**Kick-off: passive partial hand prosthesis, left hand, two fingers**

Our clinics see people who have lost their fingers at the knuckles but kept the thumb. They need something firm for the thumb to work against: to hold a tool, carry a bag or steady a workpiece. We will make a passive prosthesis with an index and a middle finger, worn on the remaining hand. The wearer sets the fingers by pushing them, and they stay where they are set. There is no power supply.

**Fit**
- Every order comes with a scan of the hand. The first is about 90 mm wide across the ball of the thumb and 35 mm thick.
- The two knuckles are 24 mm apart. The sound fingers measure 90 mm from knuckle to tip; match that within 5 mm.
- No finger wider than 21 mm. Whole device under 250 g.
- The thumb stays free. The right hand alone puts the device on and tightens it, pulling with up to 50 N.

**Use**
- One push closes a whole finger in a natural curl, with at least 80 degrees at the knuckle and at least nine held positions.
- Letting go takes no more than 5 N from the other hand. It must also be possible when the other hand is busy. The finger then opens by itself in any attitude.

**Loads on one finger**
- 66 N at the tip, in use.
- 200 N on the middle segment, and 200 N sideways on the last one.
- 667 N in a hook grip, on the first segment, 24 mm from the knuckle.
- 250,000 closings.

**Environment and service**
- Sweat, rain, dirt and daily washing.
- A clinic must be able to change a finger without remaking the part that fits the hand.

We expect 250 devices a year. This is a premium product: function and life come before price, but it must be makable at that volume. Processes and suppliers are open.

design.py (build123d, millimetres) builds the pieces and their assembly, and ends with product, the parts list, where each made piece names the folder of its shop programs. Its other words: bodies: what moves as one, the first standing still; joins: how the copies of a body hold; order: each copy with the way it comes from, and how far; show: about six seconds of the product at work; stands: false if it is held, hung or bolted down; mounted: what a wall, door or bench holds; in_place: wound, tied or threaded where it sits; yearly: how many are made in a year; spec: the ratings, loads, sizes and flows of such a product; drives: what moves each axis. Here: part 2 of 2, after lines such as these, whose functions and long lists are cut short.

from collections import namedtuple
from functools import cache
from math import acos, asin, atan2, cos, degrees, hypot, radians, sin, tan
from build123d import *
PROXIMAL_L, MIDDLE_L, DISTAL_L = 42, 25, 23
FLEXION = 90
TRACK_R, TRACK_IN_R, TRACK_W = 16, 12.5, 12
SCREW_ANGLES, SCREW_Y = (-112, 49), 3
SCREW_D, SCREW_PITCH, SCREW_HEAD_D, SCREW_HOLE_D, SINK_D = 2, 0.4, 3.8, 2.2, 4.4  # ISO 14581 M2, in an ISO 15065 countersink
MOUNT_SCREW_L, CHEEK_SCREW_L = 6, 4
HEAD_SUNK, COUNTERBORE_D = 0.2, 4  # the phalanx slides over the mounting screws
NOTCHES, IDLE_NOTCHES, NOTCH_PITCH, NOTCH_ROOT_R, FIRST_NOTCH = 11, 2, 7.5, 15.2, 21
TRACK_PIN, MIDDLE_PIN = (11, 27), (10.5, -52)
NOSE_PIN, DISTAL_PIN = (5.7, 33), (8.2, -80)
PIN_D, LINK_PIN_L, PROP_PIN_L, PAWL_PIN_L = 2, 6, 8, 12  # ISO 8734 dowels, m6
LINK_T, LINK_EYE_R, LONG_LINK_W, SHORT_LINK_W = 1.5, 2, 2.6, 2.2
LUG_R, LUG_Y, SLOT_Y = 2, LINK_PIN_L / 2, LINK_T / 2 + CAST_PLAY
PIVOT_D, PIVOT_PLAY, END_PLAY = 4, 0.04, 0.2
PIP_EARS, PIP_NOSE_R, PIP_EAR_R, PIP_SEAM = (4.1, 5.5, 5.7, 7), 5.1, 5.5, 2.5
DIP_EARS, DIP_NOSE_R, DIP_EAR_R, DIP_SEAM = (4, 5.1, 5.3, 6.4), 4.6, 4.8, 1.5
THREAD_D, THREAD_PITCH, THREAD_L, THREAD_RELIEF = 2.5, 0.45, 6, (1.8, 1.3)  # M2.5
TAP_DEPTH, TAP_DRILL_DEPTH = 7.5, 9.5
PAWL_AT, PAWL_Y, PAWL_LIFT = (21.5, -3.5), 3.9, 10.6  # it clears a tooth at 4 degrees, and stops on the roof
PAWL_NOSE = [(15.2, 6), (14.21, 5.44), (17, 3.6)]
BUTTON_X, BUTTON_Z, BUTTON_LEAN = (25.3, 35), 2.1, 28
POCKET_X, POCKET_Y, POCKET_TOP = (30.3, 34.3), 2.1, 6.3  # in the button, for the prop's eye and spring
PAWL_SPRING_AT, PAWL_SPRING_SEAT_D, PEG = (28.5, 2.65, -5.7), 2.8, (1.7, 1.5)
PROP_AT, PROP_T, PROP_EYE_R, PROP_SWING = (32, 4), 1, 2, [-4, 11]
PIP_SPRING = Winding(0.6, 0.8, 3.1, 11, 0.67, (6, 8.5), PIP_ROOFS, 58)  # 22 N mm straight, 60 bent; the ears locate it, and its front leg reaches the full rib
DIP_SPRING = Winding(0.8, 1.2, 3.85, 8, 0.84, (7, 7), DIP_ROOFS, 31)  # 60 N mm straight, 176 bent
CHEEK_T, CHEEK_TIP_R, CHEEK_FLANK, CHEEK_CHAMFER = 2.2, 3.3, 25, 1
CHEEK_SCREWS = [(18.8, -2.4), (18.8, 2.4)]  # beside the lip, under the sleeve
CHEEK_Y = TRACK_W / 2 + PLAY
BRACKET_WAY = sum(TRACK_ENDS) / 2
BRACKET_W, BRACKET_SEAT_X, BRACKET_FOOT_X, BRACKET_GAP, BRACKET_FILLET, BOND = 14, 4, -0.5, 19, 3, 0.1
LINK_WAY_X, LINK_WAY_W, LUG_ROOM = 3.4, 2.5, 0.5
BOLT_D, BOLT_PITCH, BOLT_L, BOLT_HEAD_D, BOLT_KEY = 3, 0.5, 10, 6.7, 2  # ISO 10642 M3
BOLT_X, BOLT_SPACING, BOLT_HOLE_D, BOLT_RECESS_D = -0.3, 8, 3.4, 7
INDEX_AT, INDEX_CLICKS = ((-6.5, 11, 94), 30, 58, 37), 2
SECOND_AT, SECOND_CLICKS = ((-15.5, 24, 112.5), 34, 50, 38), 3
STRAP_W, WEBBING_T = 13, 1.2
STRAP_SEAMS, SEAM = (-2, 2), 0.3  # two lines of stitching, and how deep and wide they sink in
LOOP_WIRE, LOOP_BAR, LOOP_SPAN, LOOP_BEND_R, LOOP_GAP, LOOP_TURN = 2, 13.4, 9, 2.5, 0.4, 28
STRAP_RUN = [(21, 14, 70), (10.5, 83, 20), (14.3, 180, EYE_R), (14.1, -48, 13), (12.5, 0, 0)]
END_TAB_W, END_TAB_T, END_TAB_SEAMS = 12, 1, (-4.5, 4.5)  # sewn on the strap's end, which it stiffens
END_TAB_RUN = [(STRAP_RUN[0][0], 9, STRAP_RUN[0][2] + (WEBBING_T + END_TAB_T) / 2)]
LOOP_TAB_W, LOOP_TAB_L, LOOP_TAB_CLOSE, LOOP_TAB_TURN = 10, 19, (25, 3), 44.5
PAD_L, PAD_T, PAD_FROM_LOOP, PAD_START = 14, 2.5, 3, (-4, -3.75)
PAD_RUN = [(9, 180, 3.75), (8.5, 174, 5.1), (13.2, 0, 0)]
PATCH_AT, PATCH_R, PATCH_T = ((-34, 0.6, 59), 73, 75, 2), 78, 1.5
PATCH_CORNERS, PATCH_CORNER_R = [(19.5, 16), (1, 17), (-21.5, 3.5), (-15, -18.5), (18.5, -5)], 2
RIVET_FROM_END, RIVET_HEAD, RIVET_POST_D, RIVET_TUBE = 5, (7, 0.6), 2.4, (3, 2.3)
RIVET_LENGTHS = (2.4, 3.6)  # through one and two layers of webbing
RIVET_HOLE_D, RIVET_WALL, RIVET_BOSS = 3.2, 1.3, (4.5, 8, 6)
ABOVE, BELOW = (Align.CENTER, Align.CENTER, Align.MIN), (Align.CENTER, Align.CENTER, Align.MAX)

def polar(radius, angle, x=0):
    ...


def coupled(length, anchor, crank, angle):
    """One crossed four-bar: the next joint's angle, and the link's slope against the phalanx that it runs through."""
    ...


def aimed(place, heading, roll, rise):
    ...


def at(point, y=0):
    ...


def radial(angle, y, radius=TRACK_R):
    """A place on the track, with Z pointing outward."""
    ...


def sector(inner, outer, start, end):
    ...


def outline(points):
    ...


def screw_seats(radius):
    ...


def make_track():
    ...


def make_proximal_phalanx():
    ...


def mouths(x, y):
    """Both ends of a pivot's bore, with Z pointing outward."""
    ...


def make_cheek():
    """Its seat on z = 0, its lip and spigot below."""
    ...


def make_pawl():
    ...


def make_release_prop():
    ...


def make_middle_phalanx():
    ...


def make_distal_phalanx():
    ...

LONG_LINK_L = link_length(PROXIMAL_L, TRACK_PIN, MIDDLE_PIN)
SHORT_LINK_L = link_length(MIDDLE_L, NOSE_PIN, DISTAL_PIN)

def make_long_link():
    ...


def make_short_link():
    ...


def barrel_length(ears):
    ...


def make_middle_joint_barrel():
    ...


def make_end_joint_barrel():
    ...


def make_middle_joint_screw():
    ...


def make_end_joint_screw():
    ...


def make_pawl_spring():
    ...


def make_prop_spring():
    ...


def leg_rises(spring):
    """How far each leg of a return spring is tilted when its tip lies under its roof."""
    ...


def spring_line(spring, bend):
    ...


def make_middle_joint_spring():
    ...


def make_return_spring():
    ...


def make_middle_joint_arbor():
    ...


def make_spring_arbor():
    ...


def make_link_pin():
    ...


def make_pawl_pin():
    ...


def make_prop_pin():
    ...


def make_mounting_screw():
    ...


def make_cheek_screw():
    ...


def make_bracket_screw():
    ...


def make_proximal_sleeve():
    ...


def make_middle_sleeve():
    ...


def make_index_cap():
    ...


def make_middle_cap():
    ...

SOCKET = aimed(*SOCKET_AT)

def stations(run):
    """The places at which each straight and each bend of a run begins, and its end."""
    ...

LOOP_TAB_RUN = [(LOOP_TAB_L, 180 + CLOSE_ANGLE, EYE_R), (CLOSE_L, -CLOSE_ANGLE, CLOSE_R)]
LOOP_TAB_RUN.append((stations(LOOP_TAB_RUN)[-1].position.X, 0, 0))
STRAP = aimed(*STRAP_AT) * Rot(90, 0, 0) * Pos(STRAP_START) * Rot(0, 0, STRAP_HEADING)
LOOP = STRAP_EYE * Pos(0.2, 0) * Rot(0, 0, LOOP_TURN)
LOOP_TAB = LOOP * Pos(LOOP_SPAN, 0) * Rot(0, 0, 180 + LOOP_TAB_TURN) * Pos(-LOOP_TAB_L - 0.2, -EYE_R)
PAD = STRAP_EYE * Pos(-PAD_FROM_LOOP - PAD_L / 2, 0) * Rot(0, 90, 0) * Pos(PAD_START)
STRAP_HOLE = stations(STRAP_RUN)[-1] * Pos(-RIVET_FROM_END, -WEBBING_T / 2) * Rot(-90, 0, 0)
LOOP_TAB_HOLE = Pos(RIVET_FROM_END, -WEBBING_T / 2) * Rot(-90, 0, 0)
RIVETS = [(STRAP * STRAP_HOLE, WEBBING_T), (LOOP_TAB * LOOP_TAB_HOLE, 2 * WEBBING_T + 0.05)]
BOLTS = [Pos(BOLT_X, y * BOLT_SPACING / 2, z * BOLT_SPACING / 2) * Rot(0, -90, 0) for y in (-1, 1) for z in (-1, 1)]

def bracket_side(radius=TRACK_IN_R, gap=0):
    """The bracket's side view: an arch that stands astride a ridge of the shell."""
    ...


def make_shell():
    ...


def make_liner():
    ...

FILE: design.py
LUG_ROOM_Z = polar(TRACK_PIN[0], TRACK_PIN[1] - BRACKET_WAY)[1]


def bracket_ways():
    """Seen from the crown: a pocket for the track's lugs, and a slot for the long link."""
    with BuildSketch() as ways, Locations((0, LUG_ROOM_Z)):
        RectangleRounded(2 * (LUG_Y + LUG_ROOM), 2 * (LUG_R + LUG_ROOM), LINK_WAY_W / 2)
        Rectangle(LINK_WAY_W, 2 * TRACK_IN_R, align=(Align.CENTER, Align.MAX))
    return ways.sketch.face()


def make_bracket():
    side, ways = bracket_side(), bracket_ways()
    with BuildPart() as bracket:
        with BuildSketch(Plane.XZ):
            add(side)
        extrude(amount=BRACKET_W / 2, both=True)
        with BuildSketch(Plane.YZ.offset(LINK_WAY_X)):
            add(ways)
        extrude(amount=TRACK_IN_R, mode=Mode.SUBTRACT)
        with Locations(*BOLTS):
            Hole(BOLT_D / 2)
        with Locations(Rot(0, BRACKET_WAY, 0)), Locations(*screw_seats(TRACK_IN_R)):
            Hole(SCREW_D / 2, depth=MOUNT_SCREW_L)
    return bracket.part


def band_side(run, *offsets):
    """The area between two lines that follow a run."""
    sides = [[place * Pos(0, y) for place in stations(run)] for y in offsets]
    with BuildSketch() as area:
        with BuildLine():
            for side in sides:
                for k, (a, b) in enumerate(zip(side, side[1:])):
                    if k % 2:
                        TangentArc(a.position, b.position, tangent=a.x_axis.direction)
                    else:
                        Line(a.position, b.position)
            for end in (0, -1):
                Line(sides[0][end].position, sides[1][end].position)
        make_face()
    return area.sketch


def band(run, thickness, width, hole=None, seams=()):
    """A strip that follows its run in the XY plane."""
    side, stitching = band_side(run, thickness / 2, -thickness / 2), band_side(run, SEAM - thickness / 2, -thickness / 2)
    with BuildPart() as strip:
        extrude(side, amount=width / 2, both=True)
        for z in seams:
            extrude(Pos(0, 0, z) * stitching, amount=SEAM / 2, both=True, mode=Mode.SUBTRACT)
        if hole is not None:
            with Locations(hole):
                Cylinder(RIVET_HOLE_D / 2, 2.1 * thickness if run is LOOP_TAB_RUN else thickness, align=ABOVE, mode=Mode.SUBTRACT)
    return strip.part


def make_strap():
    return band(STRAP_RUN, WEBBING_T, STRAP_W, STRAP_HOLE, STRAP_SEAMS)


def make_end_tab():
    return band(END_TAB_RUN, END_TAB_T, END_TAB_W, seams=END_TAB_SEAMS)


def make_loop_tab():
    return band(LOOP_TAB_RUN, WEBBING_T, LOOP_TAB_W, LOOP_TAB_HOLE)


def make_strap_pad():
    return band(PAD_RUN, PAD_T, PAD_L)


def make_patch():
    with BuildPart() as patch:
        with BuildSketch(Plane.YZ), Locations((0, -PATCH_R)):
            add(sector(PATCH_R, PATCH_R + PATCH_T, 70, 110))
        extrude(amount=25, both=True)
        with BuildSketch() as plan:
            add(outline(PATCH_CORNERS))
            fillet(plan.vertices(), PATCH_CORNER_R)
        extrude(amount=8, both=True, mode=Mode.INTERSECT)
    return patch.part


def make_strap_loop():
    half = LOOP_BAR / 2 + LOOP_BEND_R
    with BuildPart() as loop:
        with BuildLine(Plane.XZ):
            FilletPolyline((LOOP_SPAN, LOOP_GAP / 2), (LOOP_SPAN, half), (0, half), (0, -half), (LOOP_SPAN, -half), (LOOP_SPAN, -LOOP_GAP / 2), radius=LOOP_BEND_R)
        with BuildSketch(Plane((LOOP_SPAN, 0, LOOP_GAP / 2))):
            Circle(LOOP_WIRE / 2)
        sweep()
    return loop.part


def rivet_post(length):
    with BuildPart() as post:
        Cylinder(RIVET_HEAD[0] / 2, RIVET_HEAD[1], align=BELOW)
        Cylinder(RIVET_POST_D / 2, length, align=ABOVE)
    return post.part


def make_short_rivet_post():
    return rivet_post(RIVET_LENGTHS[0])


def make_long_rivet_post():
    return rivet_post(RIVET_LENGTHS[1])


def make_rivet_cap():
    with BuildPart() as head:
        Cylinder(RIVET_HEAD[0] / 2, RIVET_HEAD[1], align=ABOVE)
        fillet(head.edges().sort_by(Axis.Z)[-1], 0.4)
        Cylinder(RIVET_TUBE[0] / 2, RIVET_TUBE[1], align=BELOW)
        Cylinder(RIVET_POST_D / 2, RIVET_TUBE[1], align=BELOW, mode=Mode.SUBTRACT)
    return head.part


# ---- Assembly ----

class Finger:
    """The places of one finger's links after so many clicks of its ratchet."""

    def __init__(self, place, clicks):
        self.knuckle = clicks * NOTCH_PITCH
        self.middle_joint, long_slope = coupled(PROXIMAL_L, TRACK_PIN, MIDDLE_PIN, self.knuckle)
        self.end_joint, short_slope = coupled(MIDDLE_L, NOSE_PIN, DISTAL_PIN, self.middle_joint)
        self.track = aimed(*place)
        self.proximal = self.track * Rot(0, self.knuckle, 0)
        self.middle = self.proximal * Pos(PROXIMAL_L, 0, 0) * Rot(0, self.middle_joint, 0)
        self.distal = self.middle * Pos(MIDDLE_L, 0, 0) * Rot(0, self.end_joint, 0)
        self.long_link = self.track * at(polar(*TRACK_PIN)) * Rot(0, self.knuckle + long_slope, 0)
        self.short_link = self.proximal * at(polar(*NOSE_PIN, PROXIMAL_L)) * Rot(0, self.middle_joint + short_slope, 0)
        self.pins = [self.long_link, self.long_link * Pos(LONG_LINK_L, 0, 0), self.short_link, self.short_link * Pos(SHORT_LINK_L, 0, 0)]

    @property
    def middle_spring(self):
        return self.proximal * Pos(PROXIMAL_L, 0, 0) * Rot(0, leg_rises(PIP_SPRING)[0] + (self.middle_joint - INDEX.middle_joint) * 0.6, 0) * ACROSS

    @property
    def return_spring(self):
        return self.middle * Pos(MIDDLE_L, 0, 0) * Rot(0, leg_rises(DIP_SPRING)[0] + (self.end_joint - INDEX.end_joint) / 2, 0) * ACROSS


FINGERS = INDEX, SECOND = Finger(INDEX_AT, INDEX_CLICKS), Finger(SECOND_AT, SECOND_CLICKS)
ACROSS, UPRIGHT = Rot(-90, 0, 0), Rot(90, 0, 0)
SLOT_TURNS = ((6, -70), (-67, 4))

if __name__ == "__main__":
    track, bracket, proximal, middle, distal, pawl = make_track(), make_bracket(), make_proximal_phalanx(), make_middle_phalanx(), make_distal_phalanx(), make_pawl()
    cheek, prop, long_link, short_link = make_cheek(), make_release_prop(), make_long_link(), make_short_link()
    middle_barrel, middle_screw, end_barrel, end_screw = make_middle_joint_barrel(), make_middle_joint_screw(), make_end_joint_barrel(), make_end_joint_screw()
    pawl_spring, prop_spring, middle_spring, return_spring = make_pawl_spring(), make_prop_spring(), make_middle_joint_spring(), make_return_spring()
    link_pin, pawl_pin, prop_pin = make_link_pin(), make_pawl_pin(), make_prop_pin()
    mounting_screw, cheek_screw, bracket_screw = make_mounting_screw(), make_cheek_screw(), make_bracket_screw()
    proximal_sleeve, middle_sleeve, rivet_cap = make_proximal_sleeve(), make_middle_sleeve(), make_rivet_cap()
    middle_arbor, end_arbor = make_middle_joint_arbor(), make_spring_arbor()
    assembly = Compound(children=[
        SOCKET * make_shell(),  # Shell-1
        SOCKET * make_liner(),  # Liner-1
        aimed(*PATCH_AT) * make_patch(),  # Patch-1
        STRAP * make_strap(),  # Strap-1
        STRAP * Pos(0, -(WEBBING_T + END_TAB_T) / 2) * make_end_tab(),  # End tab-1
        PAD * make_strap_pad(),  # Strap pad-1
        LOOP * make_strap_loop(),  # Strap loop-1
        LOOP_TAB * make_loop_tab(),  # Loop tab-1
        RIVETS[0][0] * Pos(0, 0, -RIVET_WALL) * make_short_rivet_post(),  # Short rivet post-1
        RIVETS[1][0] * Pos(0, 0, -RIVET_WALL) * make_long_rivet_post(),  # Long rivet post-1
        *[place * Pos(0, 0, grip - 0.1) * rivet_cap for place, grip in RIVETS],  # Rivet cap
        *[f.track * Rot(0, -BRACKET_WAY, 0) * bracket for f in FINGERS],  # Bracket
        *[f.track * Rot(0, -BRACKET_WAY, 0) * bolt * bracket_screw for f in FINGERS for bolt in BOLTS],  # Bracket screw
        *[f.track * track for f in FINGERS],  # Track
        *[f.track * seat * mounting_screw for f in FINGERS for seat in screw_seats(TRACK_R - HEAD_SUNK)],  # Mounting screw
        *[f.proximal * proximal for f in FINGERS],  # Proximal phalanx
        *[f.proximal * side * cheek for f in FINGERS for side in mouths(0, CHEEK_Y)],  # Cheek
        *[f.proximal * side * Pos(point) * cheek_screw for f in FINGERS for side in mouths(0, CHEEK_Y + CHEEK_T) for point in CHEEK_SCREWS],  # Cheek screw
        *[f.proximal * pawl for f in FINGERS],  # Pawl
        *[f.proximal * at(PAWL_AT, -PAWL_PIN_L / 2) * ACROSS * pawl_pin for f in FINGERS],  # Pawl pin
        *[f.proximal * Pos(PAWL_SPRING_AT) * pawl_spring for f in FINGERS],  # Pawl spring
        *[f.proximal * Pos(0, PROP_T - POCKET_Y, 0) * UPRIGHT * prop for f in FINGERS],  # Release prop
        *[f.proximal * at(PROP_AT, -PROP_PIN_L / 2) * ACROSS * prop_pin for f in FINGERS],  # Prop pin
        *[f.proximal * at(PROP_AT, PROP_T - POCKET_Y) * ACROSS * prop_spring for f in FINGERS],  # Prop spring
        *[f.middle * middle for f in FINGERS],  # Middle phalanx
        *[f.distal * distal for f in FINGERS],  # Distal phalanx
        *[f.long_link * Pos(0, LINK_T / 2, 0) * UPRIGHT * long_link for f in FINGERS],  # Long link
        *[f.short_link * Pos(0, LINK_T / 2, 0) * UPRIGHT * short_link for f in FINGERS],  # Short link
        *[place * Pos(0, -LUG_Y, 0) * ACROSS * link_pin for f in FINGERS for place in f.pins],  # Link pin
        *[f.middle * mouths(0, PIP_EARS[3])[0] * middle_barrel for f in FINGERS],  # Middle joint barrel
        *[f.middle * mouths(0, PIP_EARS[3] + END_PLAY)[1] * Rot(0, 0, turns[0]) * middle_screw for f, turns in zip(FINGERS, SLOT_TURNS)],  # Middle joint screw
        *[f.distal * mouths(0, DIP_EARS[3])[0] * end_barrel for f in FINGERS],  # End joint barrel
        *[f.distal * mouths(0, DIP_EARS[3] + END_PLAY)[1] * Rot(0, 0, turns[1]) * end_screw for f, turns in zip(FINGERS, SLOT_TURNS)],  # End joint screw
        *[f.middle_spring * middle_spring for f in FINGERS],  # Middle joint spring
        *[f.middle_spring * middle_arbor for f in FINGERS],  # Middle joint arbor
        *[f.return_spring * return_spring for f in FINGERS],  # Return spring
        *[f.return_spring * end_arbor for f in FINGERS],  # Spring arbor
        *[f.proximal * proximal_sleeve for f in FINGERS],  # Proximal sleeve
        *[f.middle * middle_sleeve for f in FINGERS],  # Middle sleeve
        INDEX.distal * make_index_cap(),  # Index cap-1
        SECOND.distal * make_middle_cap(),  # Middle cap-1
    ])


def spot(place, x=0, y=0, z=0):
    return list((place * Pos(x, y, z)).position)


def way(place, x=0, y=0, z=0):
    return list((place * Pos(x, y, z)).position - place.position)


def made(name, material, finish, **more):
    return {name: {"folder": name.lower().replace(" ", "_"), "material": material, "finish": finish, **more}}


def thread(male, d, pitch, start, end):
    return {"male": male, "d": d, "pitch": pitch, "from": list(start), "to": list(end)}


def six_lobe_screw(length, grade="A4-80", material="stainless steel 316"):
    return {"bought": f"ISO 14581 six-lobe countersunk screw M2x{length} {grade}, with a threadlocker patch", "material": material, "finish": "stainless steel", "grams": 0.15,
            "threads": [thread(True, SCREW_D, SCREW_PITCH, (0, 0, (SCREW_D - SINK_D) / 2), (0, 0, -length))]}


def dowel_pin(length):
    return {"bought": f"ISO 8734 dowel pin {PIN_D}x{length}, hardened stainless C1", "material": "stainless steel 420", "finish": "stainless steel", "grams": 0.024 * length}


def barrel_thread(ears):
    return [thread(False, THREAD_D, THREAD_PITCH, (0, 0, -barrel_length(ears)), (0, 0, TAP_DEPTH - barrel_length(ears)))]


def put(copies, place, direction, travel):
    return {"put": [copies] if isinstance(copies, str) else copies, "from": way(place, *direction), "travel": travel}


def through_wrist(copies, place):
    inside = Vector(way(place, x=-18))
    return {"put": copies, "path": [list(inside), list(inside + Vector(way(SOCKET, -100, 20)))]}


def finger_words(f, name, n, cap):
    """What the product says about one finger."""
    def copies(*pieces):
        return [f"{piece}-{n}" for piece in pieces]

    def several(piece, count):
        return [f"{piece}-{count * (n - 1) + k + 1}" for k in range(count)]

    def hinge(joint, on, moves, place, **more):
        return {"name": f"{name} {joint}", "type": "hinge", "on": on if on == "socket" else f"{name} {on}", "moves": f"{name} {moves}", "at": spot(place), "axis": axis, **more}

    def wound(piece, place, spring, bend, on, moves):
        wire = spring_line(spring, bend)
        return {"copy": f"{piece}-{n}", "from": [f"{name} {on}", spot(place, *(wire @ 0))], "to": [f"{name} {moves}", spot(place, *(wire @ 1))]}

    axis = way(f.track, y=1)
    pins, cheeks, cheek_screws, mounting_screws = several("Link pin", 4), several("Cheek", 2), several("Cheek screw", 4), several("Mounting screw", 4)
    middle_most = coupled(PROXIMAL_L, TRACK_PIN, MIDDLE_PIN, FLEXION)[0]
    end_most = coupled(MIDDLE_L, NOSE_PIN, DISTAL_PIN, middle_most)[0]
    ahead, behind, left, right, below = (1, 0, 0), (-1, 0, 0), (0, 1, 0), (0, -1, 0), (0, 0, -1)
    return {
        "bodies": {
            f"{name} proximal": copies("Proximal phalanx", "Pawl pin", "Pawl spring", "Proximal sleeve", "Middle joint spring", "Middle joint arbor") + cheeks + cheek_screws,
            f"{name} middle": copies("Middle phalanx", "Middle joint barrel", "Middle joint screw", "Middle sleeve", "Return spring", "Spring arbor"),
            f"{name} distal": copies("Distal phalanx", "End joint barrel", "End joint screw") + [cap],
            f"{name} pawl": copies("Pawl", "Prop pin", "Prop spring"),
            f"{name} prop": copies("Release prop"),
            f"{name} long link": copies("Long link") + pins[:2],
            f"{name} short link": copies("Short link") + pins[2:]},
        "joins": [[pin, holder, "press"] for pin, holder in zip(pins, copies("Long link", "Long link", "Short link", "Short link"))] + [
            copies("Middle joint arbor", "Proximal phalanx") + ["glue"], copies("Spring arbor", "Middle phalanx") + ["glue"],
            copies("Proximal sleeve", "Proximal phalanx") + ["press"], copies("Middle sleeve", "Middle phalanx") + ["press"], [cap, f"Distal phalanx-{n}", "glue"]],
        "joints": [
            # The ratchet holds against opening alone; the return springs keep the finger back on its tooth
            hinge("knuckle", "socket", "proximal", f.track, range=[-f.knuckle, FLEXION - f.knuckle], holds_by=copies("Pawl", "Track")),
            hinge("middle joint", "proximal", "middle", f.middle, range=[-f.middle_joint, middle_most - f.middle_joint]),
            hinge("end joint", "middle", "distal", f.distal, range=[-f.end_joint, end_most - f.end_joint]),
            hinge("long link", "socket", "long link", f.long_link),
            hinge("short link", "proximal", "short link", f.short_link),
            hinge("pawl", "proximal", "pawl", f.proximal * at(PAWL_AT), range=[0, PAWL_LIFT]),
            hinge("prop", "pawl", "prop", f.proximal * at(PROP_AT), range=PROP_SWING, holds_by=copies("Release prop", "Pawl"))],
        "loops": [{"between": [f"{name} long link", f"{name} middle"], "at": spot(f.pins[1]), "axis": axis},
                  {"between": [f"{name} short link", f"{name} distal"], "at": spot(f.pins[3]), "axis": axis}],
        "stops": [{"joint": f"{name} knuckle", "at": end - f.knuckle, "between": [cheeks[1], f"Track-{n}"]} for end in (0, FLEXION)],
        "followers": [{"joint": f"{name} pawl", "between": copies("Pawl", "Track"), "toward": -1},
                      {"joint": f"{name} prop", "between": copies("Release prop", "Track", "Proximal phalanx"), "pushed": True}],
        "springs": [{"copy": f"Pawl spring-{n}", "from": [f"{name} proximal", spot(f.proximal, *PAWL_SPRING_AT)], "to": [f"{name} pawl", spot(f.proximal, *PAWL_SPRING_AT[:2], BUTTON_Z)]},
                    {"copy": f"Prop spring-{n}", "from": [f"{name} pawl", spot(f.proximal * at(PROP_AT, POCKET_Y))], "to": [f"{name} prop", spot(f.proximal * at(PROP_AT, PROP_T - POCKET_Y))]},
                    wound("Middle joint spring", f.middle_spring, PIP_SPRING, INDEX.middle_joint, "proximal", "middle"),
                    wound("Return spring", f.return_spring, DIP_SPRING, INDEX.end_joint, "middle", "distal")],
        "order": [
            {"group": f"{name} loaded pawl", "steps": [
                {"put": copies("Pawl")}, put(copies("Release prop"), f.proximal, below, 12), put(copies("Prop spring"), f.proximal, below, 6), put(copies("Prop pin"), f.track, right, 10)]},
            {"group": f"{name} sleeved phalanx", "steps": [
                {"put": copies("Middle phalanx")}, put(copies("Middle sleeve"), f.middle, ahead, 26)]},
            {"group": f"{name} finger", "steps": [
                {"put": copies("Proximal phalanx")},
                {**put(f"@{name} loaded pawl", f.proximal, behind, 30), "turn": {"at": spot(f.proximal * at(PAWL_NOSE[0])), "axis": axis, "angle": 10.5}},
                put(copies("Pawl spring"), f.proximal, (1, 0, -0.6), 30),
                put(copies("Pawl pin"), f.track, left, 16),
                put(copies("Track"), f.proximal, behind, 20),
                put(cheeks[0], f.track, left, 8), put(cheek_screws[:2], f.track, left, 8),
                put(cheeks[1], f.track, right, 8), put(cheek_screws[2:], f.track, right, 8),
                put(copies("Proximal sleeve"), f.proximal, ahead, 36),
                # Each return spring is caught on its arbor first; the roof of the next phalanx winds it as that is pushed home
                put(copies("Middle joint spring"), f.proximal, below, 14), put(copies("Middle joint arbor"), f.track, right, 14),
                put(copies("Long link"), f.long_link, ahead, 48), put(pins[0], f.track, left, 14),
                put(copies("Short link"), f.proximal, ahead, 10), put(pins[2], f.track, right, 14),
                {"put": [f"@{name} sleeved phalanx"], "path": [way(f.middle, x, 0, z) for x, z in ((4, -2.2), (6, -5.7), (32, -5.7))]},
                put(copies("Middle joint barrel"), f.track, left, 18), put(copies("Middle joint screw"), f.track, right, 8), put(pins[1], f.track, left, 14),
                put(copies("Return spring"), f.middle, (1, 0, -0.03), 20), put(copies("Spring arbor"), f.track, right, 14),
                put(copies("Distal phalanx"), f.distal, ahead, 16),
                put(copies("End joint barrel"), f.track, left, 16), put(copies("End joint screw"), f.track, right, 8), put(pins[3], f.track, left, 14),
                put(cap, f.distal, ahead, 22)]},
            put(f"@{name} finger", f.track * Rot(0, -BRACKET_WAY, 0), ahead, 60),
            *(put(mounting_screws[2 * k:2 * k + 2], f.track * radial(a, 0), (0, 0, 1), 10) for k, a in enumerate(SCREW_ANGLES))],
        "carries": [{"on": [cap], "newtons": TIP_LOAD, "way": way(f.distal, z=1)}],
        "tools": [{"on": cap, "at": spot(f.distal, DISTAL_L), "payload_kg": round(TIP_LOAD / 9.81, 1)}],
        "loads": [{"on": f"Proximal phalanx-{n}", "newtons": HOOK_LOAD, "way": way(f.proximal, z=1), "at": spot(f.proximal, 24, 0, -7.6)},
                  {"on": f"Middle phalanx-{n}", "newtons": PROOF_LOAD, "way": way(f.middle, z=1), "at": spot(f.middle, 12, 0, -6.3)},
                  {"on": f"Distal phalanx-{n}", "newtons": PROOF_LOAD, "way": axis, "at": spot(f.distal, 18, -3.5, -1.2)}]}


TIP_LOAD, PROOF_LOAD, HOOK_LOAD = 66, 200, 667  # newtons; the hook load lies on the proximal phalanx
WORDS = [finger_words(INDEX, "index", 1, "Index cap-1"), finger_words(SECOND, "second", 2, "Middle cap-1")]
RIVET = {"bought": "two-piece cap rivet 7 mm, nickel-plated brass", "material": "brass C260", "finish": "nickel", "grams": 0.2}
SCREW_THREAD = [thread(True, THREAD_D, THREAD_PITCH, (0, 0, -THREAD_RELIEF[1]), (0, 0, -THREAD_L))]


def both(key):
    return WORDS[0][key] + WORDS[1][key]


product = {
    "name": "Partial hand prosthesis with two ratcheting fingers",
    "yearly": 250,
    "pieces": {
        **made("Shell", "PA12", "#0c1218 paint"),
        **made("Liner", "silicone", "#303236 rubber"),
        **made("Patch", "fabric", "#2a2a2c fabric"),
        **made("Strap", "fabric", "#1c1c1f fabric"),
        **made("End tab", "fabric", "#1c1c1f fabric"),
        **made("Loop tab", "fabric", "#1c1c1f fabric"),
        **made("Strap pad", "felt", "#b9a897 felt"),
        **made("Strap loop", "stainless spring steel 301", "stainless steel"),
        **made("Bracket", "aluminium 6061-T6", "black anodised aluminium", threads=[
            *(thread(False, SCREW_D, SCREW_PITCH, *(spot(Rot(0, BRACKET_WAY, 0) * seat, z=z) for z in (0, BRACKET_GAP / 2 - TRACK_IN_R))) for seat in screw_seats(TRACK_IN_R)),
            *(thread(False, BOLT_D, BOLT_PITCH, *(spot(bolt, z=BOLT_X - x) for x in (BRACKET_SEAT_X, TRACK_IN_R - 1))) for bolt in BOLTS)]),
        **made("Track", "stainless steel 420", "stainless steel"),  # its sliding faces are coated with diamond-like carbon
        **made("Proximal phalanx", "stainless steel 420", "polished stainless steel", threads=[
            thread(False, SCREW_D, SCREW_PITCH, (x, side * CHEEK_Y, z), (x, side * PIP_EARS[0], z)) for x, z in CHEEK_SCREWS for side in (1, -1)]),
        **made("Middle phalanx", "stainless steel 420", "polished stainless steel"),
        **made("Distal phalanx", "stainless steel 420", "polished stainless steel"),
        **made("Cheek", "stainless steel 420", "stainless steel"),
        **made("Pawl", "stainless steel 420", "polished stainless steel"),
        **made("Release prop", "stainless spring steel 301", "stainless steel"),
        **made("Long link", "stainless spring steel 301", "stainless steel"),
        **made("Short link", "stainless spring steel 301", "stainless steel"),
        **made("Middle joint barrel", "brass C360", "brass", threads=barrel_thread(PIP_EARS)),
        **made("End joint barrel", "brass C360", "brass", threads=barrel_thread(DIP_EARS)),
        **made("Middle joint screw", "brass C360", "brass", threads=SCREW_THREAD),
        **made("End joint screw", "brass C360", "brass", threads=SCREW_THREAD),
        **made("Pawl spring", "stainless spring steel 301", "stainless steel"),
        **made("Prop spring", "stainless spring steel 301", "stainless steel"),
        **made("Middle joint spring", "stainless spring steel 301", "stainless steel", flexible=True),
        **made("Return spring", "stainless spring steel 301", "stainless steel", flexible=True),
        **made("Middle joint arbor", "stainless steel 420", "stainless steel"),
        **made("Spring arbor", "stainless steel 420", "stainless steel"),
        **made("Proximal sleeve", "rubber NBR", "#23252b plastic"),
        **made("Middle sleeve", "rubber NBR", "#23252b plastic"),
        **made("Index cap", "rubber NBR", "#1e2023 plastic"),
        **made("Middle cap", "rubber NBR", "#1e2023 plastic"),
        "Mounting screw": six_lobe_screw(MOUNT_SCREW_L, "in 17-4PH H1025, made to order", "stainless steel 17-4PH"),
        "Cheek screw": six_lobe_screw(CHEEK_SCREW_L),
        "Bracket screw": {"bought": f"ISO10642 M{BOLT_D}x{BOLT_L}", "material": "stainless steel 316", "finish": "stainless steel"},
        "Link pin": dowel_pin(LINK_PIN_L),
        "Prop pin": dowel_pin(PROP_PIN_L),
        "Pawl pin": dowel_pin(PAWL_PIN_L),
        "Short rivet post": RIVET,
        "Long rivet post": RIVET,
        "Rivet cap": RIVET},
    "bodies": {"socket": ["Shell-1"], **WORDS[0]["bodies"], **WORDS[1]["bodies"]},
    "joins": [["Bracket-1", "Shell-1", "glue"], ["Bracket-2", "Shell-1", "glue"], ["Patch-1", "Shell-1", "glue"], ["Strap pad-1", "Strap-1", "sew"],
              ["End tab-1", "Strap-1", "sew"], ["Short rivet post-1", "Rivet cap-1", "crimp"], ["Long rivet post-1", "Rivet cap-2", "crimp"], *both("joins")],
    **{key: both(key) for key in ("joints", "loops", "stops", "followers", "springs", "carries", "tools")},

    "order": [
        {"put": ["Shell-1"]},
        *(put(f"Bracket-{n}", f.track * Rot(0, -BRACKET_WAY, 0), (1, 0, 0), 25) for n, f in enumerate(FINGERS, 1)),
        *(through_wrist([f"Bracket screw-{len(BOLTS) * n + k + 1}" for k in range(len(BOLTS))], f.track * Rot(0, -BRACKET_WAY, 0)) for n, f in enumerate(FINGERS)),
        put("Patch-1", aimed(*PATCH_AT), (0, 0, 1), 10),
        put("Short rivet post-1", RIVETS[0][0], (0, 0, -1), 8), put("Long rivet post-1", RIVETS[1][0], (0, 0, -1), 10),
        put("Liner-1", SOCKET, (-1, 0, 0), 120),
        {"group": "loop", "steps": [{"put": ["Strap loop-1"]}, {"put": ["Loop tab-1"], "in_place": "threaded"}]},
        put("@loop", RIVETS[1][0], (0, 0, 1), 20), put("Rivet cap-2", RIVETS[1][0], (0, 0, 1), 10),
        put("Strap pad-1", PAD, (1, 0, 0), 40), {"put": ["Strap-1"], "in_place": "threaded"}, put("End tab-1", STRAP, (0, -1, 0), 10),
        {"put": ["Rivet cap-1"], "path": [way(RIVETS[0][0], z=2.5), way(STRAP, z=25)]},
        *both("order")],
    "show": [{"move": {"index knuckle": 3 * NOTCH_PITCH}, "seconds": 0.8}, {"move": {"second knuckle": 3 * NOTCH_PITCH}, "seconds": 0.8},
             {"move": {"index knuckle": FLEXION - INDEX.knuckle, "second knuckle": FLEXION - SECOND.knuckle}, "seconds": 1.5},
             {"move": {"index knuckle": -INDEX.knuckle, "second knuckle": -SECOND.knuckle}, "seconds": 1.4},
             {"move": {"index knuckle": 0, "second knuckle": 0}, "seconds": 1.5}],
    "drives": [],  # passive: the other hand, or a table's edge, sets each finger
    "stands": False,
    "mounted": ["Shell-1"],  # strapped to the wearer's hand, not bolted down
    "spec": {"grams": 210, "loads": both("loads")},
}
